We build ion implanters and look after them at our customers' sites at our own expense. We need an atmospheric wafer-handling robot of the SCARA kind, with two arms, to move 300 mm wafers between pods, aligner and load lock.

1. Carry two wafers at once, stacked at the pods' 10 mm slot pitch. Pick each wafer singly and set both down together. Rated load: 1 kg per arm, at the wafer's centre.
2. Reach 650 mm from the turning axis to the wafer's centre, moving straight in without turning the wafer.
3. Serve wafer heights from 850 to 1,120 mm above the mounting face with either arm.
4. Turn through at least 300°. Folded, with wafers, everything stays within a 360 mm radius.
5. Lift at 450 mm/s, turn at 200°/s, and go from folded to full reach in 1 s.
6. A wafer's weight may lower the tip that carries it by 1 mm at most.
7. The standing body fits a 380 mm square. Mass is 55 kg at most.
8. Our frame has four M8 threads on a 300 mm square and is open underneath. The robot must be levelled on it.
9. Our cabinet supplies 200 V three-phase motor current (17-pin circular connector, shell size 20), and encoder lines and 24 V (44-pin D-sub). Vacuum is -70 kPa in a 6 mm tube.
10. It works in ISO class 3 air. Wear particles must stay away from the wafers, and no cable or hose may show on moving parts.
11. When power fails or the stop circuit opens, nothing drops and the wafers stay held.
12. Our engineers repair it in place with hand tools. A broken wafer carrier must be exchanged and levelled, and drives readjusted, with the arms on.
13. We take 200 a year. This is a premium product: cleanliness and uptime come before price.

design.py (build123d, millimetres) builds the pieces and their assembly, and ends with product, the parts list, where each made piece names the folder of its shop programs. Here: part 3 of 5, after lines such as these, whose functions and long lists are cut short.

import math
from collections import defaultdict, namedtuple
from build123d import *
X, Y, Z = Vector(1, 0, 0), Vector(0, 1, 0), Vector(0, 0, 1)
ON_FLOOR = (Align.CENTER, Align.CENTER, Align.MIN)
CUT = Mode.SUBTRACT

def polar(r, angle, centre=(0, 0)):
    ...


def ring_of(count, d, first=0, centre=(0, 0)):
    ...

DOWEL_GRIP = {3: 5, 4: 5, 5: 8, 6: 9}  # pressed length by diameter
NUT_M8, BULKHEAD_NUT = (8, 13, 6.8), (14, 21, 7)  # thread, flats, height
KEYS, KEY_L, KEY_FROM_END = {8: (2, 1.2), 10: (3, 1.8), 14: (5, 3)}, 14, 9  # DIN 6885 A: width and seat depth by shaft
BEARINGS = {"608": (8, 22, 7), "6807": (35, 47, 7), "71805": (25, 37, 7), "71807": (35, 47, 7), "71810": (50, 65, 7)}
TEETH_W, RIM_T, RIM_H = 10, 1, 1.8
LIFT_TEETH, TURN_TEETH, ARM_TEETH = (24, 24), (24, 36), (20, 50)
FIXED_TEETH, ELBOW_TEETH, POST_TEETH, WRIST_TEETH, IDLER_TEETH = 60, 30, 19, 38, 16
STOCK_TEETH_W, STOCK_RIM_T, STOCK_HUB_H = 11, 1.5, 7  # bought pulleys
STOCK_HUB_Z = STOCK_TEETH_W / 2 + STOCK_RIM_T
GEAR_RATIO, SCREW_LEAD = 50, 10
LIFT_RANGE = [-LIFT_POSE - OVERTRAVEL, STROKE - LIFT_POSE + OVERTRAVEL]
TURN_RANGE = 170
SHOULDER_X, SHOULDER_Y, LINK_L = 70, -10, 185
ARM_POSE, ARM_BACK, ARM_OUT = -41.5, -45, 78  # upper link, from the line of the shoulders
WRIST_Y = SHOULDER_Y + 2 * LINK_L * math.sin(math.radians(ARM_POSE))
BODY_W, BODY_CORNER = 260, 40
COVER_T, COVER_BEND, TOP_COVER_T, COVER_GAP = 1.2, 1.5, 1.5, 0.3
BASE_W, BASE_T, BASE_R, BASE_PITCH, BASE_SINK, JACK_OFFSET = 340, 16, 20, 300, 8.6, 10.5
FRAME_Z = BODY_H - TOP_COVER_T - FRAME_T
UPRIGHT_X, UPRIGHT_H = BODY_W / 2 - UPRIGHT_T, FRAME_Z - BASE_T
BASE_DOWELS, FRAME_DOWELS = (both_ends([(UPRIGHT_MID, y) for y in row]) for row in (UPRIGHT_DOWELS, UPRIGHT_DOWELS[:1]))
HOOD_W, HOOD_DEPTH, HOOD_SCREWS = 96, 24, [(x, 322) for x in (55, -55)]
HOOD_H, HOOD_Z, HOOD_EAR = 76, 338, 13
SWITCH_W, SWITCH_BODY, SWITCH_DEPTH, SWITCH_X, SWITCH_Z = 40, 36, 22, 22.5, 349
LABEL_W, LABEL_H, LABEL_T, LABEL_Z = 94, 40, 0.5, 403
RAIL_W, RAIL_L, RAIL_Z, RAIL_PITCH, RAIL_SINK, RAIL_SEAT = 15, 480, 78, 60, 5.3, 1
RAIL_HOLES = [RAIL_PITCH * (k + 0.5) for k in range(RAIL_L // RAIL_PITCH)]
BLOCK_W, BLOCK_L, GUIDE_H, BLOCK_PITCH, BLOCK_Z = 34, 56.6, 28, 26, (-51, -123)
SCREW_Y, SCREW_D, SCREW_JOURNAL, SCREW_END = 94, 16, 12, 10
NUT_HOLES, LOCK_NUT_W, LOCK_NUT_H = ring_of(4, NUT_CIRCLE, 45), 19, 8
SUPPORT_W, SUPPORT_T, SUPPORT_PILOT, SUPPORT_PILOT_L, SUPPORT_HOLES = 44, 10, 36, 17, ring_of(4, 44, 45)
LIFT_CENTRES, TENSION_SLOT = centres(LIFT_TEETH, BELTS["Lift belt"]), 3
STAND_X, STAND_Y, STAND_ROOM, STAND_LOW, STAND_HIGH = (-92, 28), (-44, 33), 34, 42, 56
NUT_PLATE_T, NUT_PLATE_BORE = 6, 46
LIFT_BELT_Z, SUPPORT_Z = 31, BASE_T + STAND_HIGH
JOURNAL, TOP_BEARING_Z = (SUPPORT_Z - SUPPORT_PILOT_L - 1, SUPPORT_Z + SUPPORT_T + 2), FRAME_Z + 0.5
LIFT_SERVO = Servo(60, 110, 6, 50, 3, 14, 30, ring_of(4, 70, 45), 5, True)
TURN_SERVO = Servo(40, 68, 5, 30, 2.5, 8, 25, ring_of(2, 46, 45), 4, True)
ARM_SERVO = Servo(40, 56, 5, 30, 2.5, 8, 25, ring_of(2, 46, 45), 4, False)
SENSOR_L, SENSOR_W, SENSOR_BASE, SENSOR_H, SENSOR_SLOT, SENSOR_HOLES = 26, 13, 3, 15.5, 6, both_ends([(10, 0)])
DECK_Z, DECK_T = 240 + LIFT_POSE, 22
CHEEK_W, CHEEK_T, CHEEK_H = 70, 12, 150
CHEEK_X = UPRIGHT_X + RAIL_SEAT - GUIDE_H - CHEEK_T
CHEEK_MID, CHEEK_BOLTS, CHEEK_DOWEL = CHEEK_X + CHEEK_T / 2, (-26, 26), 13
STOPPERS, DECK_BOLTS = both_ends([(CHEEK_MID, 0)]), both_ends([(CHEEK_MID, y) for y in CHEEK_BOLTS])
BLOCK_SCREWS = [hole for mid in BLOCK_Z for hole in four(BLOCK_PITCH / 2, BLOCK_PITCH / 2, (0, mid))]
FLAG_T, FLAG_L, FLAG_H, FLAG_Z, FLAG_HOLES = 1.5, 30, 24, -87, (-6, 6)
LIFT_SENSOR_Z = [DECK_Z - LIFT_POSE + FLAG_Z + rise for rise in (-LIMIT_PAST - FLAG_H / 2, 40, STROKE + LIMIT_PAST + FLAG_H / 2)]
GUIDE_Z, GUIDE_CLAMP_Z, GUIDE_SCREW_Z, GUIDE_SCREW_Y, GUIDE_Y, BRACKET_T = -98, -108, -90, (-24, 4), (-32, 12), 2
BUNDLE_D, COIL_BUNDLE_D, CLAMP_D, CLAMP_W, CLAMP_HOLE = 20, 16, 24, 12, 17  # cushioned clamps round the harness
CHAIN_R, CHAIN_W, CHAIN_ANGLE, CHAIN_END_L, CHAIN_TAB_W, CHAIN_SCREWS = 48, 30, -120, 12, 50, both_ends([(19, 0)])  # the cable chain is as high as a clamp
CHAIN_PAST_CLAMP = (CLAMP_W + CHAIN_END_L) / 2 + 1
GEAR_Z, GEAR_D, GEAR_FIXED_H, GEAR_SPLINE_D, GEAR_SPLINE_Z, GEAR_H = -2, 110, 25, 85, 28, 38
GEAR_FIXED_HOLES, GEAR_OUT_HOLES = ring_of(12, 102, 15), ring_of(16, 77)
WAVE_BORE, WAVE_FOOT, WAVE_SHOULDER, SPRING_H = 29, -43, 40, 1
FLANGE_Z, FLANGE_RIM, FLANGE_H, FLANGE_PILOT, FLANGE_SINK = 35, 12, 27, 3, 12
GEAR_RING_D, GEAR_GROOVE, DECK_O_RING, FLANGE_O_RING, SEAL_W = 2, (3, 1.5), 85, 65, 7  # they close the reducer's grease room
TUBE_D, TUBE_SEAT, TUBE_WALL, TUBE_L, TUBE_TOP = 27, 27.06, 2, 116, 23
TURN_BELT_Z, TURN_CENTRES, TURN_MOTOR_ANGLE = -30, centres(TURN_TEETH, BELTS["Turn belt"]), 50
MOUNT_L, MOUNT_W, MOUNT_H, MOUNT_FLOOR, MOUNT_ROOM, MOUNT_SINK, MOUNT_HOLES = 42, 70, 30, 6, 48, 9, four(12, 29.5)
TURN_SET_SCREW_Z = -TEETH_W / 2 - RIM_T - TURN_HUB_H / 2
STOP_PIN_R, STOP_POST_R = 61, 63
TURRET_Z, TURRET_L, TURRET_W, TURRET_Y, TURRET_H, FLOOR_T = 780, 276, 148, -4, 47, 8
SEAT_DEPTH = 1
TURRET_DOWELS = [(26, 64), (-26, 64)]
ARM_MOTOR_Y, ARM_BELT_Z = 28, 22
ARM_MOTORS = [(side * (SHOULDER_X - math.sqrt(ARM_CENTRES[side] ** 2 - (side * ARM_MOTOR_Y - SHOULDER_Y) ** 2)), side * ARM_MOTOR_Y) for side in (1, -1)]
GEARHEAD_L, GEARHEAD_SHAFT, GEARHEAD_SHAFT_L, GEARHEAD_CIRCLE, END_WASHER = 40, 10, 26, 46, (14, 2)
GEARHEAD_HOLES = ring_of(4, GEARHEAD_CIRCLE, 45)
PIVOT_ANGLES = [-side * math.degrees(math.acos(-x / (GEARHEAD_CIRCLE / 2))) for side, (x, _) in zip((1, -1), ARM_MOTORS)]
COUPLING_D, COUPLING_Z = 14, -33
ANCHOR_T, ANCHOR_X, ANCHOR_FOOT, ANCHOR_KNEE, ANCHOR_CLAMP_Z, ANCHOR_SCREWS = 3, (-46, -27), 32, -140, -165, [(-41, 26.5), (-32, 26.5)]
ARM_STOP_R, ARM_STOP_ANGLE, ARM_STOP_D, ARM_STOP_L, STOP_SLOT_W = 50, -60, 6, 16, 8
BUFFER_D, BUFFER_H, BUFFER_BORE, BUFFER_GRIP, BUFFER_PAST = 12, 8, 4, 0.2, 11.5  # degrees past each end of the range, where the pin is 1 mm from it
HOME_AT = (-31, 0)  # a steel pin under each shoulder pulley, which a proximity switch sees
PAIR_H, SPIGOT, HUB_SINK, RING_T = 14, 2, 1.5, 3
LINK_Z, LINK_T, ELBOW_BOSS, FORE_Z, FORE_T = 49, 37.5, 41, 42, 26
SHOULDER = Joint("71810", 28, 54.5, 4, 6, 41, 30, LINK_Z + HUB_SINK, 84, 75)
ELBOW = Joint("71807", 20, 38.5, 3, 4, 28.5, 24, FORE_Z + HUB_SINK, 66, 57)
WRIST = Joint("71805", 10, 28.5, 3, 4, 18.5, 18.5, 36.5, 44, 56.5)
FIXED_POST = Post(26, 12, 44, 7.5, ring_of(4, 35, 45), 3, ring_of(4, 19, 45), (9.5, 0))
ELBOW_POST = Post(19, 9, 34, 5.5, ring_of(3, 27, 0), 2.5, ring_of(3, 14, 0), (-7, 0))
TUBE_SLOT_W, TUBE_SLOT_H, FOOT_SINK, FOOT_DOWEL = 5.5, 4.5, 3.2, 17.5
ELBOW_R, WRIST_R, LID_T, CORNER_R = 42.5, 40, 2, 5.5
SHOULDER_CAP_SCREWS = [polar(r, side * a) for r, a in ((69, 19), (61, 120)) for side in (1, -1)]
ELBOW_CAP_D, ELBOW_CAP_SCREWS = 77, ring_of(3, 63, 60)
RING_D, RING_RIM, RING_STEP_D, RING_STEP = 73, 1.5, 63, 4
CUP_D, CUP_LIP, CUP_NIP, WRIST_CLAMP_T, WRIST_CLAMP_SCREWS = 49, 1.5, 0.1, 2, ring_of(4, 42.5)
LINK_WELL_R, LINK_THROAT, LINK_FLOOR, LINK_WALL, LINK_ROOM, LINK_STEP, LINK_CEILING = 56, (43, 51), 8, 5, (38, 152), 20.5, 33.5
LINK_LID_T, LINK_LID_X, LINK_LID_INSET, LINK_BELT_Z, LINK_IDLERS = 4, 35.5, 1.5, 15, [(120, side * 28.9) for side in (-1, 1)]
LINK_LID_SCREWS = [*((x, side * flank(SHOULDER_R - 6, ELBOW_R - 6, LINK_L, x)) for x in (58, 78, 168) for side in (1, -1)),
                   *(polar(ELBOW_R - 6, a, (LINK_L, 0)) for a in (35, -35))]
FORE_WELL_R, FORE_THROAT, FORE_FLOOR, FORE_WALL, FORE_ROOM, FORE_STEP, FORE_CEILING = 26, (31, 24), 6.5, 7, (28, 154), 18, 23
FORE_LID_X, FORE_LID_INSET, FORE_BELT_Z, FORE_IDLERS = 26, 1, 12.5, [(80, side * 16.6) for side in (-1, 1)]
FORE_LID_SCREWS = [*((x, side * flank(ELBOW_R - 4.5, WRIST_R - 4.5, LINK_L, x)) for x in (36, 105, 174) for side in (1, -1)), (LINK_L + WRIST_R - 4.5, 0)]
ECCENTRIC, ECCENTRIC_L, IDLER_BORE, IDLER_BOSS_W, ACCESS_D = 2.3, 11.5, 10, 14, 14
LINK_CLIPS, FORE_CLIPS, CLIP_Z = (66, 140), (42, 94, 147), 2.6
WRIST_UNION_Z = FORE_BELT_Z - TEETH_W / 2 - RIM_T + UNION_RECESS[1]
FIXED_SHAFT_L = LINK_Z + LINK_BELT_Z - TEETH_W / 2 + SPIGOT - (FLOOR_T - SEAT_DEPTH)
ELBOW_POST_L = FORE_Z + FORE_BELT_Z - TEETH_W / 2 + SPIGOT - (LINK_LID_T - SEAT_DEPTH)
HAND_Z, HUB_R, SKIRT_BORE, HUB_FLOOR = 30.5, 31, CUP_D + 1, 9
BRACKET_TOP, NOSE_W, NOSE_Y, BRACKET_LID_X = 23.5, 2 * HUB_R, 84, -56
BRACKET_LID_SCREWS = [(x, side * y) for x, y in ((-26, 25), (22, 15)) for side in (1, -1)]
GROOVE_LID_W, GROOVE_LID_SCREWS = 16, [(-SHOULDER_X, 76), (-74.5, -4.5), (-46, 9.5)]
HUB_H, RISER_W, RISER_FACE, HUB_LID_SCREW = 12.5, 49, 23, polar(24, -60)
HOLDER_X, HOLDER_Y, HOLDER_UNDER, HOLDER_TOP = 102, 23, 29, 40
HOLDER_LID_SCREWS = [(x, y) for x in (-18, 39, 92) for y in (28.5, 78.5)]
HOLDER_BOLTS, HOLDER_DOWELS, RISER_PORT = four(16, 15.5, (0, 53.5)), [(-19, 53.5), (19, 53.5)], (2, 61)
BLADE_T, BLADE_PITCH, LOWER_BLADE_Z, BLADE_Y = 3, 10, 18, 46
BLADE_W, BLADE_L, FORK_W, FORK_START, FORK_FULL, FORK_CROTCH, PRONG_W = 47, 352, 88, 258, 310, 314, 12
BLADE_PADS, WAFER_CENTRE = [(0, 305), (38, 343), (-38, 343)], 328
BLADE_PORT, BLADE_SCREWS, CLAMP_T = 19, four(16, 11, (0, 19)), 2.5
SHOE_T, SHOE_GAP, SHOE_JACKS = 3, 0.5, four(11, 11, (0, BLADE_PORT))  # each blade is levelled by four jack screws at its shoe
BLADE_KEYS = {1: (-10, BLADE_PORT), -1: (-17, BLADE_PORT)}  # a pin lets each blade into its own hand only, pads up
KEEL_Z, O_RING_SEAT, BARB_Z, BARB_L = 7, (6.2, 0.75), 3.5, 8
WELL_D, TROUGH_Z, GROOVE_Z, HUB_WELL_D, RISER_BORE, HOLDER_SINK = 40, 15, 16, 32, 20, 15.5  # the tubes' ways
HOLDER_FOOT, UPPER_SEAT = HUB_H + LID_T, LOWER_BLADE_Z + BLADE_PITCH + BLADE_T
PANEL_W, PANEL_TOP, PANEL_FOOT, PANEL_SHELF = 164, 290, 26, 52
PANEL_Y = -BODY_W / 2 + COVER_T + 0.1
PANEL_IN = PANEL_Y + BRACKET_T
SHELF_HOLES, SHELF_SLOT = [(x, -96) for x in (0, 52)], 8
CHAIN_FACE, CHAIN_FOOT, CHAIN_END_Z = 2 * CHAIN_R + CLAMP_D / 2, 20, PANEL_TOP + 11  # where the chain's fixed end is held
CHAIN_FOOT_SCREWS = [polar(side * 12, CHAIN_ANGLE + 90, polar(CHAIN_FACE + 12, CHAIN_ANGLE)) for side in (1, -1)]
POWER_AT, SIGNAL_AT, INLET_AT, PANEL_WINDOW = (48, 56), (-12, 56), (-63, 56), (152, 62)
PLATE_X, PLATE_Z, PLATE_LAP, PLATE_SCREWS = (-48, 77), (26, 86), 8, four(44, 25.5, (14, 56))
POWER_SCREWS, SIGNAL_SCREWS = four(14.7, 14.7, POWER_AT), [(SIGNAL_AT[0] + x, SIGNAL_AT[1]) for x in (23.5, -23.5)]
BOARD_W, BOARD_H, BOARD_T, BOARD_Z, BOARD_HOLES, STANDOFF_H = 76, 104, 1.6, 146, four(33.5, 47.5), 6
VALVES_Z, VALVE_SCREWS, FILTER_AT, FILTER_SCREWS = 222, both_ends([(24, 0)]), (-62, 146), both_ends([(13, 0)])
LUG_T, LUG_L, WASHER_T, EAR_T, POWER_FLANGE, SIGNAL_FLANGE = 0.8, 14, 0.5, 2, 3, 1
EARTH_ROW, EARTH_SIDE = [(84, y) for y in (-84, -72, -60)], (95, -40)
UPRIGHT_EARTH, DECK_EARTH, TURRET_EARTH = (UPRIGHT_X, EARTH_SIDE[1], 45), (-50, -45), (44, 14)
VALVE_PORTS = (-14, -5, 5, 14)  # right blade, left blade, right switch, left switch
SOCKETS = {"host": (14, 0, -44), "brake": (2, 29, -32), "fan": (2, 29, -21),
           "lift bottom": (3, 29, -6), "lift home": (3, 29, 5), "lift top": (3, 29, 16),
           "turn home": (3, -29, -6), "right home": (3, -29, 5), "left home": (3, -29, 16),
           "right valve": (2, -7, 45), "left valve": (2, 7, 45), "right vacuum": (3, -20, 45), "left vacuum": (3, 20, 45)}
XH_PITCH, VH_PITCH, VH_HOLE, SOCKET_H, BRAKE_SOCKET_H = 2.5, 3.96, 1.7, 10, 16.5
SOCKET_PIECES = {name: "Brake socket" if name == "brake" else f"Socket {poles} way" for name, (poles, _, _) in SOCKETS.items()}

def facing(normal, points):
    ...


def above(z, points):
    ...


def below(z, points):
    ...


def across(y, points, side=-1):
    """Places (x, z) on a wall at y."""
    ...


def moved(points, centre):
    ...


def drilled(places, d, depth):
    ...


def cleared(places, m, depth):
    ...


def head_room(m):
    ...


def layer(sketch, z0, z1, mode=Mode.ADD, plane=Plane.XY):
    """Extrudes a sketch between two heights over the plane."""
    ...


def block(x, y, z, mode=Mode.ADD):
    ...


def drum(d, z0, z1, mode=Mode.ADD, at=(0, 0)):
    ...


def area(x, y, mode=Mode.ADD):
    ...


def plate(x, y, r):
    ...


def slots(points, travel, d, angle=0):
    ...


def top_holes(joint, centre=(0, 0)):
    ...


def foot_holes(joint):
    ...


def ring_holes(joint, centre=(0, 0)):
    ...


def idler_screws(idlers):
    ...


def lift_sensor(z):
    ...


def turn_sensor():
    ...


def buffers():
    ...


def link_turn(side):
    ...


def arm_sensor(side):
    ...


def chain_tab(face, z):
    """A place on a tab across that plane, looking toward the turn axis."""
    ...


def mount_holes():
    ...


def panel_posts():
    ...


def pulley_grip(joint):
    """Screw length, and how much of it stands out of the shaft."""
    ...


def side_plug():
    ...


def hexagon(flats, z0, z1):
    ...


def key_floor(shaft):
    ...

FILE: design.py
def make_power_socket():
    with BuildPart() as socket:
        layer(plate((-19, 19), (-19, 19), 4), 0, POWER_FLANGE)
        drum(29, -12, 0)
        drum(31.7, POWER_FLANGE, 19)
        drum(27, 7, 19, CUT)
        block((12, 14), (-1.2, 1.2), (7, 19))
        with Locations(*[(x, y, 7) for x, y in [(0, 0), *ring_of(5, 10), *ring_of(11, 19.5, 16)]]):
            Cylinder(0.8, 7, align=ON_FLOOR)
        cleared(above(POWER_FLANGE, moved(POWER_SCREWS, (-POWER_AT[0], -POWER_AT[1]))), 3, POWER_FLANGE)
    return socket.part


def make_signal_socket():
    with BuildPart() as socket:
        layer(plate((-26.6, 26.6), (-6.3, 6.3), 1), 0, SIGNAL_FLANGE)
        layer(plate((-19, 19), (-5.3, 5.3), 2), -12, 0)
        with BuildSketch(Plane.XY.offset(SIGNAL_FLANGE)) as shell:
            Trapezoid(39, 8.4, 80)
            fillet(shell.vertices(), 2)
        extrude(amount=6)
        layer(plate((-17, 17), (-3.2, 3.2), 1.5), 2, 7, CUT)
        cleared(above(SIGNAL_FLANGE, moved(SIGNAL_SCREWS, (-SIGNAL_AT[0], -SIGNAL_AT[1]))), 3, SIGNAL_FLANGE)
    return socket.part


def make_inlet():
    with BuildPart() as inlet:
        hexagon(17, 0, 5)
        drum(12, 5, 13)
        drum(14, -17, 0)
        drum(4, -17, 13, CUT)
        drum(6, 3, 13, CUT)
    return inlet.part


def make_filter():
    with BuildPart() as case:
        layer(plate((-18, 18), (-6, 6), 3), 0, EAR_T)
        with Locations(Pos(0, 0, 9) * Rot(90, 0, 0)):
            Cylinder(8, 34)
            Cylinder(5.5, 52)
        cleared(above(EAR_T, FILTER_SCREWS), 3, EAR_T)
    return case.part


def make_valves():
    with BuildPart() as manifold:
        layer(plate((-29, 29), (-18, 18), 2), 0, EAR_T)
        block((-19, 19), (-18, 18), (0, 12))
        for x in (-7, 7):
            block((x - 5, x + 5), (-16, 16), (12, 27))
        with Locations(*facing(Y, [(x, 18, 7) for x in VALVE_PORTS]), *facing(X, [(19, -11, 7)])):
            Cylinder(3.8, 6, align=ON_FLOOR)
        cleared(above(EAR_T, VALVE_SCREWS), 3, EAR_T)
    return manifold.part


def make_board_socket(poles):
    """A JST XH header with its keyed plug."""
    half = XH_PITCH * poles / 2 + 1.2
    with BuildPart() as socket:
        block((-half, half), (-2.9, 2.9), (0, 7))
        block((0.8 - half, half - 0.8), (-2, 2), (7, SOCKET_H))
    return socket.part


def make_brake_socket():
    """A JST VH header, B2P-VH, with its plug, which latches over the wall on +y."""
    half, wafer = VH_PITCH / 2 + 1.95, 3.2
    with BuildPart() as socket:
        block((-half, half), (-4.8, 2), (0, BRAKE_SOCKET_H))
        block((-2.7, 2.7), (2, 3.7), (0, wafer))
        block((-2.7, 2.7), (2, 5.7), (wafer, BRAKE_SOCKET_H))
    return socket.part


def make_earth_lug():
    with BuildPart() as lug:
        layer(slots([(0, 0)], 0.5, 8.5), 0, LUG_T)
        block((-LUG_L, -3), (-2, 2), (0, LUG_T))
        block((-LUG_L, -7), (-2, 2), (0, 4))
        cleared(above(LUG_T, [(0, 0)]), 4, LUG_T)
    return lug.part


def make_fitting():
    with BuildPart() as fitting:
        drum(3, -2.5, 0)
        hexagon(5, 0, 5.5)
        with Locations(*facing(X, [(0, 0, BARB_Z)])):
            Cylinder(1.1, BARB_L, align=ON_FLOOR)
            Cylinder(0.5, BARB_L, align=ON_FLOOR, mode=CUT)
        drum(1.2, -2.5, 4.5, CUT)
    return fitting.part


def make_blade(up):
    """Sintered and ground alumina from a ceramics house, with its vacuum channel closed inside; up is the way that its shoe looks."""
    shank, fork, tip, skin = BLADE_W / 2, FORK_W / 2, FORK_W / 2 - PRONG_W, (BLADE_T - 0.8) / 2
    with BuildPart() as blade:
        with BuildSketch() as outline:
            with BuildLine():
                Polyline((-tip, BLADE_L), (-fork, BLADE_L), (-fork, FORK_FULL), (-shank, FORK_START), (-shank, 0), (shank, 0), (shank, FORK_START), (fork, FORK_FULL), (fork, BLADE_L), (tip, BLADE_L))
                Line((tip, BLADE_L), (tip, FORK_CROTCH + tip))
                ThreePointArc((tip, FORK_CROTCH + tip), (0, FORK_CROTCH), (-tip, FORK_CROTCH + tip))
                Line((-tip, FORK_CROTCH + tip), (-tip, BLADE_L))
            make_face()
            fillet([v for v in outline.vertices() if FORK_START - 1 < v.Y < FORK_FULL + 1], 40)
            fillet([v for v in outline.vertices() if v.Y < 1], 4)
            fillet([v for v in outline.vertices() if v.Y > BLADE_L - 1], 2.5)
        extrude(amount=BLADE_T)
        with BuildSketch(Plane.XY.offset(skin)):
            area((-1.5, 1.5), (BLADE_PORT - 2, BLADE_PADS[0][1]))
            SlotArc(Edge.make_three_point_arc(BLADE_PADS[1], BLADE_PADS[0], BLADE_PADS[2]), 3)
        extrude(amount=BLADE_T - 2 * skin, dir=Z, mode=CUT)
        layer(slots(BLADE_PADS[:1], 3, 5), BLADE_T - skin, BLADE_T, CUT)
        drilled(above(BLADE_T, BLADE_PADS[1:]), 2, BLADE_T / 2)
        layer(slots(BLADE_PADS[1:], 6, 7, 90), BLADE_T - 0.2, BLADE_T, CUT)  # shallow pads; with the middle one they pull 13 N
        drilled(below(0, [(0, BLADE_PORT)]) if up > 0 else above(BLADE_T, [(0, BLADE_PORT)]), 2.5, BLADE_T / 2)
        cleared(above(BLADE_T, [*BLADE_SCREWS, (up * BLADE_KEYS[up][0], BLADE_PORT)]), 3, BLADE_T)
    return blade.part


# ================================================================ Assembly
PLACES, BODIES, JOINS, SCREWS = defaultdict(list), defaultdict(list), [], {}
HALF_TURN, FLIP = Rot(0, 0, 180), Rot(180, 0, 0)
ARMS = {"right": 1, "left": -1}
CARRIAGE = Pos(0, 0, DECK_Z)
GEAR = CARRIAGE * Pos(0, 0, GEAR_Z)
TURRET = Pos(0, 0, TURRET_Z)
STAND = Pos(0, SCREW_Y, BASE_T)
LIFT_MOTOR = STAND * Pos(-LIFT_CENTRES, 0, STAND_LOW) * Rot(0, 0, -90) * FLIP
TURN_DRIVE = CARRIAGE * Rot(0, 0, TURN_MOTOR_ANGLE)
TURN_MOTOR = TURN_DRIVE * Pos(TURN_CENTRES, 0, -DECK_T - MOUNT_H) * HALF_TURN
GEARHEAD = {side: TURRET * Pos(*centre, SEAT_DEPTH) * Rot(0, 0, angle + 45) for side, centre, angle in zip((1, -1), ARM_MOTORS, PIVOT_ANGLES)}
ARM_MOTOR = {side: at * Pos(0, 0, -GEARHEAD_L) for side, at in GEARHEAD.items()}
LINK = {side: TURRET * Pos(side * SHOULDER_X, SHOULDER_Y, LINK_Z) * link_turn(side) for side in (1, -1)}
FORE = {side: at * Pos(LINK_L, 0, FORE_Z) * Rot(0, 0, -side * (180 + 2 * ARM_POSE)) for side, at in LINK.items()}
HAND = {side: TURRET * Pos(side * SHOULDER_X, WRIST_Y, LINK_Z + FORE_Z + HAND_Z) for side in (1, -1)}
PANEL = Plane(origin=(0, PANEL_IN + STANDOFF_H, 0), x_dir=-X, z_dir=Y).location

BOARD, VALVES, FILTER = PANEL * Pos(0, BOARD_Z), PANEL * Pos(0, VALVES_Z), PANEL * Pos(-FILTER_AT[0], FILTER_AT[1])
SWITCH = {side: Plane.XZ.location * Pos(side * SWITCH_X, SWITCH_Z, BODY_W / 2 + HOOD_DEPTH) for side in (1, -1)}
SUPPLY_STUD, *HARNESS_STUDS = (Pos(*at, BASE_T) for at in EARTH_ROW)
SIDE_STUD, UPRIGHT_STUD = Pos(*EARTH_SIDE, BASE_T) * Rot(0, 0, -90), Plane(origin=UPRIGHT_EARTH, x_dir=-Y, z_dir=-X).location
DECK_STUD, TURRET_STUD = CARRIAGE * Pos(*DECK_EARTH, -DECK_T) * FLIP, TURRET * Pos(*TURRET_EARTH, SEAT_DEPTH) * Rot(0, 0, 90) * FLIP


def point(at, x=0, y=0, z=0):
    return (at * Pos(x, y, z)).position


def way(at, x=0, y=0, z=1):
    return point(at, x, y, z) - at.position


def plain(vector):
    return [round(v, 4) for v in vector]


def copy(piece, body, at):
    PLACES[piece].append(at)
    BODIES[body].append(f"{piece}-{len(PLACES[piece])}")
    return BODIES[body][-1]


class Steps(list):
    """An order of assembly; each step also places its copies."""

    def fit(self, *names, way=Z, travel=60):
        self.append({"put": list(names), "from": plain(way), "travel": travel})
        return names

    def put(self, piece, body, *places, way=Z, travel=60, join=None):
        names = self.fit(*[copy(piece, body, at) for at in places], way=way, travel=travel)
        JOINS.extend([name, *join] for name in names if join)
        return names[0]

    def screw(self, kind, m, length, body, places, at=Pos()):
        piece = f"{kind} screw M{m}x{length}"
        SCREWS[piece] = (kind, m, length)
        self.put(piece, body, *[at * place for place in places], way=way(at * places[0]), travel=length + 8)

    def dowels(self, d, length, body, places, seat):
        self.put(f"Dowel {d}x{length}", body, *[at * Pos(0, 0, -DOWEL_GRIP[d]) for at in places], way=way(places[0]), travel=20, join=(seat, "press"))

    def group(self, name, steps, way=Z, travel=60):
        self.append({"group": name, "steps": steps})
        self.fit("@" + name, way=way, travel=travel)

    def bearing(self, size, outer, inner, at, way=Z, travel=30):
        return self.fit(copy(f"Bearing {size} outer ring", outer, at), copy(f"Bearing {size} inner ring", inner, at), way=way, travel=travel)

    def pair(self, joint, outer, inner, at):
        for z in (0, PAIR_H / 2):
            self.bearing(joint.bearing, outer, inner, at * Pos(0, 0, z))

    def servo(self, name, on, rotor, at, way=Z, spin=0):
        return self.fit(copy(f"{name} motor", on, at), copy(f"{name} rotor", rotor, at * Rot(0, 0, spin)), way=way)

    def key(self, bore, body, at, shaft_end):
        """shaft_end is the height of the shaft's tip in the pulley."""
        self.put(f"Key {KEYS[bore][0]}x{KEY_L}", body, at * Pos(0, key_floor(bore), shaft_end + KEY_FROM_END), way=way(at, 0, 1, 0), travel=8)

    def stock_pulley(self, piece, bore, body, at, shaft_end):
        """Goes on its key hub first."""
        self.key(bore, body, at, shaft_end)
        name = self.put(piece, body, at, way=-way(at), travel=40)
        self.screw("Set", 4, 5, body, facing(X, [(bore / 2 + 5, 0, STOCK_HUB_Z + STOCK_HUB_H / 2)]), at)
        return name

    def threaded(self, piece, body, at):
        self.append({"put": [copy(piece, body, at)], "in_place": "threaded"})
        return self[-1]["put"][0]

    def sensor(self, body, at, piece="Optical switch"):
        self.put(piece, body, at, way=way(at), travel=20)
        self.screw("Cap", 3, 8, body, above(SENSOR_BASE, SENSOR_HOLES), at)

    def on_sheet(self, piece, body, bracket, t, length, at, holes=((0, 0),)):
        """Screws a clamp or a chain end to press nuts."""
        self.put("Press nut M3", body, *[at * place for place in below(-t, holes)], way=-way(at), travel=15, join=(bracket, "press"))
        self.put(piece, body, at, way=way(at), travel=15)
        self.screw("Cap", 3, length, body, above(EAR_T, holes), at)

    def chain_end(self, body, bracket, end, clamp):
        self.on_sheet("Chain end", body, bracket, BRACKET_T, 6, end, CHAIN_SCREWS)
        self.on_sheet("Cable clamp", body, bracket, BRACKET_T, 6, clamp * Pos(-CLAMP_HOLE, 0))

    def earth(self, body, *studs):
        self.put("Tooth washer", body, *studs, way=way(studs[0]), travel=15)
        self.put("Earth lug", body, *[at * Pos(0, 0, WASHER_T) for at in studs], way=way(studs[0]), travel=15)
        self.screw("Cap", 4, 8, body, [at * Pos(0, 0, WASHER_T + LUG_T) for at in studs])

    def tube_clip(self, body, on, at, piece="Tube clip"):
        self.put(piece, body, at, way=way(at), travel=35, join=(on, "glue"))

    def union(self, pulley, stem, link, head):
        """The stem is screwed into a pulley; the head turns with the link that its tube runs along."""
        self.fit(copy("Union stem", pulley, stem), copy("Union head", link, head), way=way(stem), travel=25)

    def stoppers(self, z, up):
        for x, _ in STOPPERS:
            steps, at = Steps(), Pos(x, 0, z) * (Pos() if up > 0 else FLIP)
            steps.put("Stopper bolt", "base", at)
            steps.put("Nut M8", "base", Pos(x, 0, BASE_T if up > 0 else FRAME_Z - NUT_M8[2]), way=-Z * up)
            self.group(f"stopper {len(PLACES['Stopper bolt'])}", steps, Z * up, 30)


JOINTS, COUPLES, DRIVES, TOOLS = [], [], [], []


def hinge(name, on, at, axis=Z, **more):
    JOINTS.append({"name": name, "type": "hinge", "on": on, "moves": name, "at": plain(at.position), "axis": plain(axis), **more})


def belted(follows, drive, wheels, belt, **more):
    COUPLES.append({"follows": follows, "drive": drive, "between": wheels, "belt": belt, **more})


def lift_drive():
    """The belt goes slack over the screw's pulley; the motor's pulley has no lower flange, and drops into it."""
    shaft, motor, steps = Steps(), Steps(), Steps()
    support = Pos(0, SCREW_Y, SUPPORT_Z)
    screw, nut = shaft.fit(copy("Ball screw", "ball screw", Pos(0, SCREW_Y)), copy("Ball nut", "lift", CARRIAGE * Pos(0, SCREW_Y, -DECK_T)))
    shaft.fit(copy("Screw support", "base", support), copy("Screw support rings", "ball screw", support), way=-Z)
    shaft.put("Lock nut", "ball screw", Pos(0, SCREW_Y, JOURNAL[0] - LOCK_NUT_H), way=-Z, travel=40)
    JOINS.append([shaft.bearing("608", "base", "ball screw", Pos(0, SCREW_Y, TOP_BEARING_Z))[1], screw, "press"])
    drive = motor.servo("Lift", "base", "lift rotor", LIFT_MOTOR, spin=90)
    driver = motor.stock_pulley("Lift motor pulley", LIFT_SERVO.shaft, "lift rotor", Pos(-LIFT_CENTRES, SCREW_Y, LIFT_BELT_Z), LIFT_MOTOR.position.Z - LIFT_SERVO.shaft_l - LIFT_BELT_Z)
    steps.put("Lift stand", "base", STAND)
    steps.group("ball screw", shaft)
    steps.screw("Cap", 4, 20, "base", above(SUPPORT_T, SUPPORT_HOLES), support)
    steps.put("Lift nut plate", "base", STAND * Pos(-LIFT_CENTRES, 0, STAND_ROOM - NUT_PLATE_T), way=-Z, travel=40)
    driven = steps.stock_pulley("Screw pulley", SCREW_END, "ball screw", Pos(0, SCREW_Y, LIFT_BELT_Z), -STOCK_HUB_Z)
    belt = steps.threaded("Lift belt", "base", Pos(-LIFT_CENTRES, SCREW_Y, LIFT_BELT_Z))
    steps.group("lift motor", motor)
    steps.screw("Cap", 5, 20, "base", below(-LIFT_SERVO.flange, LIFT_SERVO.holes), LIFT_MOTOR)
    JOINTS.append({"name": "lift", "type": "slide", "on": "base", "moves": "lift", "at": [0, 0, DECK_Z], "axis": [0, 0, 1], "range": LIFT_RANGE})
    hinge("ball screw", "base", support)
    hinge("lift rotor", "base", LIFT_MOTOR)
    COUPLES.append({"follows": "ball screw", "drive": "lift", "ratio": -360 / SCREW_LEAD, "between": [screw, nut], "unit": True})
    belted("lift rotor", "ball screw", [driver, driven], belt)
    # 0.64 N m (1.9 peak) at 3000 rpm on a 10 mm lead, 85% efficient
    DRIVES.append({"joint": "lift", "by": list(drive), "rated": 340, "peak": 1020, "speed": 500, "brake": True})
    return steps


def frame_side(turn, sensing):
    """An upright with its rail, blocks and cheek; the left one also carries the switches and the cable bracket.

    Only the left cheek is dowelled to the deck; the right one finds its place along its rail before it is tightened.
    """
    steps, inward = Steps(), way(turn, -1, 0, 0)
    rail = turn * Pos(UPRIGHT_X + RAIL_SEAT, 0)
    steps.put("Upright", "base", turn * Pos(UPRIGHT_X, 0, BASE_T))
    steps.earth("base", turn * UPRIGHT_STUD)
    steps.put("Guide rail", "base", rail * Pos(0, 0, RAIL_Z), way=inward, travel=30)
    steps.screw("Cap", 4, 20, "base", facing(-X, [(RAIL_SINK - RAIL_W, 0, RAIL_Z + z) for z in RAIL_HOLES]), rail)
    for z in LIFT_SENSOR_Z * sensing:
        steps.sensor("base", turn * lift_sensor(z))
    for z in BLOCK_Z[::-1]:
        steps.put("Guide block", "lift", rail * Pos(0, 0, DECK_Z + z), travel=420)
    carriage = turn * CARRIAGE
    cheek = steps.put("Cheek", "lift", carriage * Pos(CHEEK_X, 0), way=inward, travel=30)
    steps.screw("Cap", 4, 12, "lift", facing(-X, [(CHEEK_X + head_room(4), y, z) for y, z in BLOCK_SCREWS]), carriage)
    if sensing:
        steps.dowels(4, 12, "lift", [carriage * Pos(CHEEK_MID, CHEEK_DOWEL, -DECK_T)], cheek)
        flag = carriage * Plane(origin=(CHEEK_MID, CHEEK_W / 2, FLAG_Z), x_dir=X, z_dir=Y).location
        steps.put("Lift flag", "lift", flag, way=way(flag), travel=30)
        steps.screw("Cap", 3, 6, "lift", above(FLAG_T, [(0, y) for y in FLAG_HOLES]), flag)
        steps.sensor("lift", carriage * turn_sensor())
        bracket = steps.put("Cable bracket", "lift", CARRIAGE, way=inward, travel=30)
        steps.screw("Cap", 4, 10, "lift", facing(X, [(BRACKET_T - CHEEK_X, y, GUIDE_SCREW_Z) for y in GUIDE_SCREW_Y]), CARRIAGE)
        steps.chain_end("lift", bracket, *[CARRIAGE * chain_tab(CLAMP_D / 2, GUIDE_CLAMP_Z - drop) for drop in (CHAIN_PAST_CLAMP, 0)])
    return steps


def turn_drive():
    """The carriage deck with the hollow reducer, its motor and belt, and the column's flange."""
    steps, flange, motor = Steps(), Steps(), Steps()
    deck = steps.put("Carriage deck", "lift", CARRIAGE)
    steps.put("Shaft seal", "lift", CARRIAGE * Pos(0, 0, -DECK_T), way=-Z, travel=20, join=(deck, "press"))
    steps.earth("lift", DECK_STUD)
    steps.put("Deck O-ring", "lift", GEAR * Pos(0, 0, GEAR_RING_D / 2 - GEAR_GROOVE[1]), travel=20)
    steps.bearing("6807", "lift", "wave generator", GEAR * Pos(0, 0, -BEARINGS["6807"][2]))
    gear = steps.fit(*[copy(piece, body, GEAR) for piece, body in (("Wave generator", "wave generator"), ("Flexspline", "lift"), ("Crossed roller outer ring", "lift"),
                                                                   ("Crossed roller inner ring", "turn"), ("Circular spline", "turn"))])
    steps.screw("Cap", 4, 35, "lift", above(GEAR_FIXED_H, GEAR_FIXED_HOLES), GEAR)
    steps.put("Stop post", "lift", CARRIAGE * Pos(0, -STOP_POST_R), travel=40)
    at = GEAR * Pos(0, 0, FLANGE_Z)
    name = flange.put("Column flange", "turn", at)
    flange.dowels(6, 20, "turn", [at * Pos(0, STOP_PIN_R) * FLIP], name)
    flange.put("Cable tube", "turn", at * Pos(0, 0, TUBE_TOP - TUBE_L), way=-Z, travel=30, join=(name, "glue"))
    flange.put("Tube bush", "turn", at * Pos(0, 0, FLANGE_H), travel=20, join=(name, "press"))
    flange.put("Flange O-ring", "turn", at * Pos(0, 0, FLANGE_PILOT + GEAR_GROOVE[1] - GEAR_RING_D / 2), way=-Z, travel=110)
    steps.bearing("6807", "turn", "wave generator", GEAR * Pos(0, 0, WAVE_SHOULDER))
    steps.put("Wave washer", "turn", GEAR * Pos(0, 0, WAVE_SHOULDER + BEARINGS["6807"][2]), travel=20)
    steps.group("column flange", flange, travel=130)
    steps.screw("Cap", 4, 30, "turn", above(FLANGE_H - FLANGE_SINK, GEAR_OUT_HOLES), at)
    pulley = TURN_DRIVE * Pos(0, 0, TURN_BELT_Z)
    mount = TURN_MOTOR * HALF_TURN
    motor.put("Turn motor mount", "lift", mount)
    drive = motor.servo("Turn", "lift", "turn rotor", TURN_MOTOR, -Z)
    motor.screw("Cap", 4, 10, "lift", below(-TURN_SERVO.flange, TURN_SERVO.holes), TURN_MOTOR)
    driver = motor.stock_pulley("Turn motor pulley", TURN_SERVO.shaft, "turn rotor", pulley * Pos(TURN_CENTRES, 0) * FLIP, TURN_BELT_Z + DECK_T + MOUNT_H - TURN_SERVO.shaft_l)
    belt = motor.threaded("Turn belt", "lift", pulley)  # over the motor's pulley while the mount is still open above
    steps.group("turn motor", motor, -Z)
    steps.screw("Cap", 5, 25, "lift", above(-MOUNT_SINK, mount_holes()), CARRIAGE)
    driven = steps.put("Turn pulley", "wave generator", pulley, way=-Z)
    for side in (-X, -Y):
        steps.screw("Set", 4, 6, "wave generator", facing(side, [side * (BEARINGS["6807"][0] / 2 + 6) + Z * TURN_SET_SCREW_Z]), pulley)
    hinge("turn", "lift", GEAR * Pos(0, 0, 15), range=[-TURN_RANGE, TURN_RANGE])
    hinge("wave generator", "lift", GEAR)
    hinge("turn rotor", "lift", TURN_MOTOR)
    COUPLES.append({"follows": "wave generator", "drive": "turn", "ratio": GEAR_RATIO + 1, "between": [gear[0], gear[-1]], "unit": True})
    belted("turn rotor", "wave generator", [driver, driven], belt, ratio=TURN_TEETH[1] / TURN_TEETH[0])
    # 0.32 N m (0.96 peak) at 3000 rpm through 1.5 x 51, 65% efficient. The stop pin meets its post about a degree past each end of the range.
    DRIVES.append({"joint": "turn", "by": list(drive), "rated": 16, "peak": 48, "speed": 235})
    return steps


def connector_plate():
    steps, rear = Steps(), PANEL_IN + BRACKET_T
    carrier = steps.put("Connector plate", "base", Plane.XZ.location * Pos(0, 0, -rear))
    steps.put("Press nut M3", "base", *across(rear, PLATE_SCREWS + POWER_SCREWS + SIGNAL_SCREWS, 1), way=Y, travel=15, join=(carrier, "press"))
    for piece, at in (("Power connector", POWER_AT), ("Signal connector", SIGNAL_AT)):
        steps.put(piece, "base", Plane.XZ.location * Pos(*at, -PANEL_IN), way=-Y, travel=30)
    steps.screw("Button", 3, 8, "base", across(PANEL_IN - POWER_FLANGE, POWER_SCREWS))
    steps.put("Jack post", "base", *across(PANEL_IN - SIGNAL_FLANGE, SIGNAL_SCREWS), way=-Y, travel=15)
    return steps


def service_panel():
    steps, board, inlet = Steps(), Steps(), across(PANEL_Y, [INLET_AT])[0]
    panel = steps.put("Service panel", "base", Pos())
    steps.put("Standoff M3x8", "base", *across(PANEL_Y, panel_posts(), 1), way=-Y, travel=15, join=(panel, "press"))
    steps.put("Grommet", "base", *above(PANEL_TOP - BRACKET_T, SHELF_HOLES), travel=20, join=(panel, "snap"))
    steps.put("Press nut M3", "base", *below(PANEL_TOP - BRACKET_T, CHAIN_FOOT_SCREWS), way=-Z, travel=15, join=(panel, "press"))
    anchor = steps.put("Chain anchor", "base", Pos(), travel=20)
    steps.screw("Cap", 3, 6, "base", above(PANEL_TOP + BRACKET_T, CHAIN_FOOT_SCREWS))
    steps.chain_end("base", anchor, *[chain_tab(CHAIN_FACE, CHAIN_END_Z + rise) for rise in (0, CHAIN_PAST_CLAMP)])
    steps.group("connector plate", connector_plate(), Y, 40)
    steps.screw("Button", 3, 6, "base", across(PANEL_Y, PLATE_SCREWS))
    steps.put("Vacuum inlet", "base", inlet, way=-Y, travel=30)
    steps.put("Bulkhead nut", "base", across(PANEL_IN, [INLET_AT], 1)[0], way=Y, travel=30)
    name = board.put("Junction board", "base", BOARD)
    for lead, (_, x, y) in SOCKETS.items():
        board.put(SOCKET_PIECES[lead], "base", BOARD * Pos(x, y, BOARD_T), way=Y, travel=15, join=(name, "solder"))
    steps.group("board", board, Y, 30)
    steps.screw("Button", 3, 6, "base", above(BOARD_T, BOARD_HOLES), BOARD)
    for piece, at, screws in (("Valve manifold", VALVES, VALVE_SCREWS), ("Vacuum filter", FILTER, FILTER_SCREWS)):
        steps.put(piece, "base", at, way=Y, travel=40)
        steps.screw("Cap", 3, 8, "base", above(EAR_T, screws), at)
    return steps


def top_frame():
    steps = Steps()
    frame = steps.put("Top frame", "base", Pos(0, 0, FRAME_Z))
    steps.dowels(5, 16, "base", below(FRAME_Z, FRAME_DOWELS), frame)
    steps.stoppers(DECK_Z + LIFT_RANGE[1], -1)
    return steps


def arm_motor_pulley(side):
    return GEARHEAD[side] * Pos(0, 0, ARM_BELT_Z - SEAT_DEPTH) * Rot(0, 0, 90) * FLIP


def fixed_shaft(side):
    return TURRET * Pos(side * SHOULDER_X, SHOULDER_Y, FLOOR_T - SEAT_DEPTH) * Rot(0, 0, 90 - 90 * side)


def turret_floor():
    """Carries the fixed shafts, the home switches, and both gearmotors and the harness, which hang in the column."""
    steps = Steps()
    floor = steps.put("Turret floor", "turn", TURRET)
    steps.dowels(4, 10, "turn", above(TURRET_Z + FLOOR_T, TURRET_DOWELS), floor)
    steps.earth("turn", TURRET_STUD)
    for arm, side in ARMS.items():
        shaft = fixed_shaft(side)
        steps.put("Dowel 4x12", "turn", shaft * Pos(FOOT_DOWEL, 0, SEAT_DEPTH - FLOOR_T), travel=20, join=(floor, "press"))
        name = steps.put("Fixed shaft", "turn", shaft)
        steps.dowels(3, 10, "turn", [shaft * Pos(*FIXED_POST.dowel, FIXED_SHAFT_L)], name)
        steps.screw("Cap", 3, 10, "turn", above(FIXED_POST.foot_t - FOOT_SINK, FIXED_POST.foot_holes), shaft)
        steps.sensor("turn", TURRET * arm_sensor(side), "Proximity switch")
        motor, head = Steps(), GEARHEAD[side]
        gear = motor.fit(copy("Gearhead wave generator", f"{arm} rotor", head), copy("Gearhead output", f"{arm} pinion", head * Rot(0, 0, -90)), copy("Gearhead", "turn", head))
        drive = motor.servo("Arm", "turn", f"{arm} rotor", ARM_MOTOR[side], -Z)
        motor.screw("Cap", 4, 12, "turn", below(-ARM_SERVO.flange, ARM_SERVO.holes), ARM_MOTOR[side])
        motor.screw("Set", 3, 3, f"{arm} rotor", facing(X, [(COUPLING_D / 2, 0, COUPLING_Z)]), head)
        steps.group(f"{arm} gearmotor", motor, -Z)
        steps.screw("Cap", 4, 12, "turn", above(FLOOR_T - SEAT_DEPTH, GEARHEAD_HOLES[1::2]), head)
        steps.key(GEARHEAD_SHAFT, f"{arm} pinion", arm_motor_pulley(side), ARM_BELT_Z - SEAT_DEPTH - GEARHEAD_SHAFT_L)
        hinge(f"{arm} pinion", "turn", head)
        hinge(f"{arm} rotor", "turn", ARM_MOTOR[side])
        COUPLES.append({"follows": f"{arm} rotor", "drive": f"{arm} pinion", "ratio": -GEAR_RATIO, "between": list(gear[:2]), "unit": True})
        # Through 50 x 2.5 at 70%, up to 5200 rpm. The amplifier holds the motor to 0.115 N m, which is 4 N m on the gearbox.
        # The shoulder's belt then carries 250 N on eight teeth, and 150 N at rated torque.
        DRIVES.append({"joint": f"{arm} shoulder", "by": list(drive), "rated": 6, "peak": 10, "speed": 250})
    anchor = steps.put("Cable anchor", "turn", TURRET, way=-Z, travel=110)
    steps.screw("Cap", 3, 10, "turn", below(SEAT_DEPTH - ANCHOR_T, ANCHOR_SCREWS), TURRET)
    steps.on_sheet("Small cable clamp", "turn", anchor, ANCHOR_T, 8, TURRET * Plane(origin=(-CLAMP_HOLE, CLAMP_D / 2, ANCHOR_CLAMP_Z), x_dir=X, z_dir=-Y).location)
    return steps


def clamped_pair(steps, joint, ring, outer, inner, at):
    steps.pair(joint, outer, inner, at * Pos(0, 0, joint.seat))
    top = at * Pos(0, 0, joint.seat + PAIR_H)
    steps.put(ring, outer, top, travel=20)
    steps.screw("Sunk", 3, 10, outer, above(RING_T, ring_holes(joint)), top)


def shaft_with_dowel(steps, joint, piece, body, at):
    name = steps.put(piece, body, at * Pos(0, 0, joint.seat), travel=40)
    steps.dowels(3, 8, body, [at * Pos(*foot_holes(joint)[0], joint.top)], name)
    steps.dowels(3, 8, body, [at * Pos(*top_holes(joint)[0], joint.seat - SPIGOT) * FLIP], name)


def pulley_under(steps, joint, piece, body, at):
    length, grip = pulley_grip(joint)
    name = steps.put(piece, body, at * Pos(0, 0, joint.seat), way=-Z, travel=40)
    steps.screw("Cap", joint.screw, length, body, below(joint.seat - SPIGOT - grip, foot_holes(joint)), at)
    return name


def turret_housing():
    """Each belt is put round its shoulder pulley in plain view, and rides down on that pulley's rim."""
    steps = Steps()
    housing = steps.put("Turret housing", "turn", TURRET)
    steps.put("Stop buffer", "turn", *[TURRET * at for at in above(TURRET_H - BUFFER_H, buffers())], travel=20, join=(housing, "press"))
    for (arm, side), (x, y) in zip(ARMS.items(), ARM_MOTORS):
        body, shaft = f"{arm} shoulder", LINK[side] * Pos(0, 0, -LINK_Z)
        clamped_pair(steps, SHOULDER, "Shoulder ring", "turn", body, TURRET * Pos(side * SHOULDER_X, SHOULDER_Y))
        shaft_with_dowel(steps, SHOULDER, "Shoulder shaft", body, shaft)
        steps.threaded(f"{arm.title()} shoulder belt", "turn", TURRET * Pos(x, y, ARM_BELT_Z) * Rot(0, 0, math.degrees(math.atan2(SHOULDER_Y - y, side * SHOULDER_X - x))))
        pulley = pulley_under(steps, SHOULDER, "Shoulder pulley", body, shaft)
        steps.dowels(4, 6, body, [shaft * Pos(*HOME_AT, ARM_BELT_Z - TEETH_W / 2 - RIM_T) * FLIP], pulley)
    return steps


def idlers(steps, name, on, link, places, belt_z):
    """Two inside each belt: turned out together they tension it, and one against the other they trim the blade's line."""
    wheels = {}
    for k, place in enumerate(places, 1):
        body, bush, at = f"{name} {k}", Steps(), link * Pos(*place, belt_z - TEETH_W / 2)
        eccentric = bush.put("Idler eccentric", on, at * Pos(0, 0, -RIM_T))
        wheels[body], inner = bush.fit(copy("Idler pulley", body, at), copy("Idler inner rings", on, at), travel=30)
        JOINS.append([inner, eccentric, "press"])
        steps.group(body, bush, -Z, 40)
        steps.screw("Button", 3, 16, on, below(-RIM_T, [(ECCENTRIC, 0)]), at)
        hinge(body, on, at * Pos(0, 0, TEETH_W / 2))
    return wheels


def arm_links(order, arm, side):
    """The forearm is built first, then the upper link round its shaft; both go on the shoulder as one."""
    shoulder, elbow, wrist = (f"{arm} {joint}" for joint in ("shoulder", "elbow", "wrist"))
    link, fore, k = LINK[side], FORE[side], len(PLACES["Forearm"]) + 1
    swing = [ARM_BACK - ARM_POSE, ARM_OUT - ARM_POSE]
    hinge(shoulder, "turn", link * Pos(0, 0, SHOULDER.seat + PAIR_H / 2 - LINK_Z), Z * side, range=swing)
    hinge(elbow, shoulder, link * Pos(LINK_L, 0, ELBOW.seat + PAIR_H / 2), Z * side, range=[-2 * a for a in swing[::-1]])
    hinge(wrist, elbow, fore * Pos(LINK_L, 0, WRIST.seat + PAIR_H / 2), Z * side, range=swing)

    forearm, ring_at = Steps(), fore * Pos(LINK_L, 0)
    elbow_shaft, wrist_shaft = fore * Pos(0, 0, -FORE_Z), HAND[side] * Pos(0, 0, -HAND_Z)
    shaft_with_dowel(forearm, ELBOW, "Elbow shaft", elbow, elbow_shaft)
    shell = forearm.put("Forearm", elbow, fore, travel=20)
    for x, piece in zip(FORE_CLIPS, ("Tube clip", "Tube clip", "Tall tube clip")):
        forearm.tube_clip(elbow, shell, fore * Pos(x, 0, FORE_CEILING) * FLIP, piece)
    forearm.screw("Set", 3, 5, elbow, [side_plug() * Pos(0, 0, -1)], fore)
    forearm.screw("Sunk", 3, 10, elbow, above(FORE_FLOOR, top_holes(ELBOW)), fore)
    forearm.put("Wrist ring", elbow, ring_at, travel=20)
    forearm.screw("Sunk", 2.5, 10, elbow, above(FORE_T + RING_STEP, ring_holes(WRIST)), ring_at)
    forearm.pair(WRIST, elbow, wrist, ring_at * Pos(0, 0, WRIST.seat))
    forearm.put("Wrist clamp", elbow, ring_at * Pos(0, 0, WRIST.seat + PAIR_H), travel=20)
    forearm.screw("Sunk", 2.5, 6, elbow, above(WRIST.seat + PAIR_H + WRIST_CLAMP_T, WRIST_CLAMP_SCREWS), ring_at)
    shaft_with_dowel(forearm, WRIST, "Wrist shaft", wrist, wrist_shaft)
    fore_belt = forearm.threaded("Forearm belt", elbow, fore * Pos(0, 0, FORE_BELT_Z))
    wrist_pulley = pulley_under(forearm, WRIST, "Wrist pulley", wrist, wrist_shaft)
    forearm.union(wrist, wrist_shaft * Pos(0, 0, WRIST_UNION_Z) * FLIP, elbow, ring_at * Pos(0, 0, WRIST_UNION_Z) * HALF_TURN * FLIP)
    fore_idlers = idlers(forearm, f"{arm} forearm idler", elbow, fore, FORE_IDLERS, FORE_BELT_Z)
    fore_lid = forearm.put("Forearm lid", elbow, fore * Pos(0, 0, LID_T) * FLIP, way=-Z, travel=40)
    forearm.screw("Sunk", 2.5, 8, elbow, below(0, FORE_LID_SCREWS), fore)

    steps, under = Steps(), Steps()
    name = steps.put("Upper link", shoulder, link)
    for hole, length in ((side, ARM_STOP_L), (-side, LINK_FLOOR)):  # the stop pin, and a plug in the hole that the other arm uses
        steps.put(f"Dowel {ARM_STOP_D}x{length}", shoulder, link * Pos(*polar(ARM_STOP_R, hole * ARM_STOP_ANGLE), LINK_FLOOR - length), way=-Z, travel=20, join=(name, "press"))
    steps.tube_clip(shoulder, name, link * Pos(LINK_CLIPS[0], 0, LINK_CEILING) * FLIP)
    clamped_pair(steps, ELBOW, "Elbow ring", shoulder, elbow, link * Pos(LINK_L, 0))
    steps.group(f"{arm} forearm", forearm, travel=40)
    link_belt = steps.threaded("Link belt", shoulder, link * Pos(0, 0, LINK_BELT_Z))
    elbow_pulley = pulley_under(steps, ELBOW, "Elbow pulley", elbow, elbow_shaft)
    link_idlers = idlers(steps, f"{arm} link idler", shoulder, link, LINK_IDLERS, LINK_BELT_Z)
    link_lid = under.put("Link lid", shoulder, link)
    under.tube_clip(shoulder, link_lid, link * Pos(LINK_CLIPS[1], 0, LINK_LID_T))
    foot = link * Pos(LINK_L, 0, LINK_LID_T - SEAT_DEPTH)
    post = under.put("Elbow post", shoulder, foot, travel=20)
    under.dowels(3, 10, shoulder, [foot * Pos(*ELBOW_POST.dowel, ELBOW_POST_L)], post)
    under.screw("Sunk", 3, 8, shoulder, below(0, moved(ELBOW_POST.foot_holes, (LINK_L, 0))), link)
    steps.group(f"{arm} link lid", under, -Z, 70)
    steps.screw("Sunk", 3, 10, shoulder, below(0, LINK_LID_SCREWS), link)
    at, top = link * Pos(LINK_L, 0, FORE_Z + FORE_BELT_Z), TEETH_W / 2 + RIM_T
    post_pulley = steps.put("Post pulley", shoulder, at, travel=30)
    steps.screw("Cap", 2.5, 12, shoulder, above(top - head_room(2.5), ELBOW_POST.holes), at)
    steps.union(shoulder, at * Pos(0, 0, top), elbow, fore * Pos(0, 0, FORE_BELT_Z + top))

    order.group(f"{arm} arm", steps, travel=60)
    order.screw("Sunk", 4, 16, shoulder, above(LINK_FLOOR, top_holes(SHOULDER)), link)
    at = fixed_shaft(side) * Pos(0, 0, FIXED_SHAFT_L - SPIGOT + TEETH_W / 2)
    fixed_pulley = order.put("Fixed pulley", "turn", at, travel=40)
    order.screw("Cap", 3, 12, "turn", above(top - head_room(3), FIXED_POST.holes), at)
    order.union("turn", at * Pos(0, 0, top), shoulder, link * Pos(0, 0, LINK_BELT_Z + top))
    # Both belts are now tensioned and trimmed through the lids, and the holes plugged.
    for body, at, places, on in ((shoulder, link, LINK_IDLERS, link_lid), (elbow, fore, FORE_IDLERS, fore_lid)):
        order.put("Blanking plug", body, *[at * Pos(hole) for hole in idler_screws(places)], way=-Z, travel=15, join=(on, "snap"))
    for cap, body, at, screws in (("Shoulder cap", shoulder, link * Pos(0, 0, LINK_T), SHOULDER_CAP_SCREWS), ("Elbow cap", elbow, fore * Pos(0, 0, FORE_T), ELBOW_CAP_SCREWS)):
        order.put(cap, body, at, travel=70)
        order.screw("Sunk", 2.5, 8, body, above(LID_T, screws), at)

    belted(f"{arm} pinion", shoulder, [f"Arm motor pulley-{k}", f"Shoulder pulley-{k}"], f"{arm.title()} shoulder belt-1", ratio=side * ARM_TEETH[1] / ARM_TEETH[0])
    # Each link is a carrier that swings its belt round a standing pulley, so elbow and wrist turn against it.
    belted(elbow, shoulder, [elbow_pulley, fixed_pulley], link_belt, ratio=-FIXED_TEETH / ELBOW_TEETH)
    belted(wrist, elbow, [wrist_pulley, post_pulley], fore_belt, ratio=-POST_TEETH / WRIST_TEETH)
    for wheels, joint, pulley, belt in ((link_idlers, elbow, elbow_pulley, link_belt), (fore_idlers, wrist, wrist_pulley, fore_belt)):
        for body, wheel in wheels.items():
            belted(body, joint, [wheel, pulley], belt)
    TOOLS.append({"on": "Lower blade-1" if side > 0 else "Upper blade-1", "at": plain(point(HAND[side], -side * SHOULDER_X, BLADE_Y + WAFER_CENTRE, LOWER_BLADE_Z + BLADE_T + BLADE_PITCH * (side < 0))), "payload_kg": 1})

def blade_on(steps, piece, body, bracket, seat, up):
    """seat: the middle of the root's rear edge, on its shoe. The blade is ceramic: its four screws are tightened crosswise to 0.3 N m, once the jacks are set."""
    shoe, face = Steps(), seat * (Pos() if up > 0 else Rot(0, 180, 0))
    steps.dowels(3, 10, body, [face * Pos(*BLADE_KEYS[up], -SHOE_T - SHOE_GAP)], bracket)
    steps.screw("Set", 3, 5, body, below(-SHOE_T - 5, SHOE_JACKS), face)
    shoe.put("Blade shoe", body, face * Pos(0, 0, -SHOE_T))
    shoe.put("Barb elbow", body, face * Pos(0, BLADE_PORT, -SHOE_T) * Rot(0, 0, -90 if up > 0 else 0) * FLIP, way=-Z * up, travel=20)
    shoe.put("O-ring", body, face * Pos(0, BLADE_PORT, 0.5 - O_RING_SEAT[1]), way=Z * up, travel=20)
    steps.group(f"{body} shoe", shoe, Z * up, 30)
    steps.put(piece, body, seat * Pos(0, 0, min(up, 0) * BLADE_T), way=Z * up, travel=30)
    clamp = face * Pos(0, 0, BLADE_T)
    steps.put("Blade clamp", body, clamp, way=Z * up, travel=30)
    steps.screw("Sunk", 3, 14, body, above(CLAMP_T, BLADE_SCREWS), clamp)


def hands(order):
    steps, at, body = Steps(), HAND[1], "right wrist"
    bracket = steps.put("Lower bracket", body, at)
    blade_on(steps, "Lower blade", body, bracket, at * Pos(-SHOULDER_X, BLADE_Y, LOWER_BLADE_Z), 1)
    steps.put("Groove lid", body, at * Pos(0, 0, KEEL_Z - LID_T), way=-Z, travel=20)
    steps.screw("Sunk", 2.5, 6, body, below(KEEL_Z - LID_T, GROOVE_LID_SCREWS), at)
    order.group("lower hand", steps, travel=30)
    order.screw("Sunk", 3, 10, body, above(HUB_FLOOR, top_holes(WRIST)), at)
    order.put("Bracket lid", body, at * Pos(0, 0, BRACKET_TOP - LID_T), travel=20)
    order.screw("Sunk", 2.5, 8, body, above(BRACKET_TOP, BRACKET_LID_SCREWS), at)

    steps, at, body = Steps(), HAND[-1], "left wrist"
    hub = order.put("Upper hub", body, at, travel=40)
    order.screw("Sunk", 3, 10, body, above(HUB_FLOOR, top_holes(WRIST)), at)
    order.dowels(3, 12, body, [at * place for place in above(HUB_H, HOLDER_DOWELS)], hub)
    order.put("Hub lid", body, at * Pos(0, 0, HUB_H), travel=20)
    order.screw("Sunk", 2.5, 6, body, above(HOLDER_FOOT, [HUB_LID_SCREW]), at)
    holder = steps.put("Upper holder", body, at)
    blade_on(steps, "Upper blade", body, holder, at * Pos(SHOULDER_X, BLADE_Y, UPPER_SEAT), -1)
    order.group("upper hand", steps, travel=30)
    order.screw("Cap", 4, 20, body, above(HOLDER_TOP - HOLDER_SINK, HOLDER_BOLTS), at)
    order.put("Holder lid", body, at * Pos(0, 0, HOLDER_TOP), travel=20)
    order.screw("Sunk", 2.5, 6, body, above(HOLDER_TOP + LID_T, HOLDER_LID_SCREWS), at)


def front_cover():
    steps, hood = Steps(), Steps()
    cover = steps.put("Front cover", "base", Pos())
    steps.put("Rating plate", "base", Plane.XZ.location * Pos(0, LABEL_Z, BODY_W / 2), way=-Y, travel=15, join=(cover, "glue"))
    name = hood.put("Switch hood", "base", Pos(0, -BODY_W / 2, HOOD_Z))
    hood.put("Press nut M3", "base", *across(2 * COVER_T - BODY_W / 2, HOOD_SCREWS, 1), way=Y, travel=15, join=(name, "press"))
    hood.put("Vacuum switch", "base", *SWITCH.values(), way=-Y, travel=40, join=(name, "snap"))
    steps.group("switch hood", hood, Y, 130)
    steps.screw("Button", 3, 6, "base", across(-BODY_W / 2, HOOD_SCREWS))
    return steps
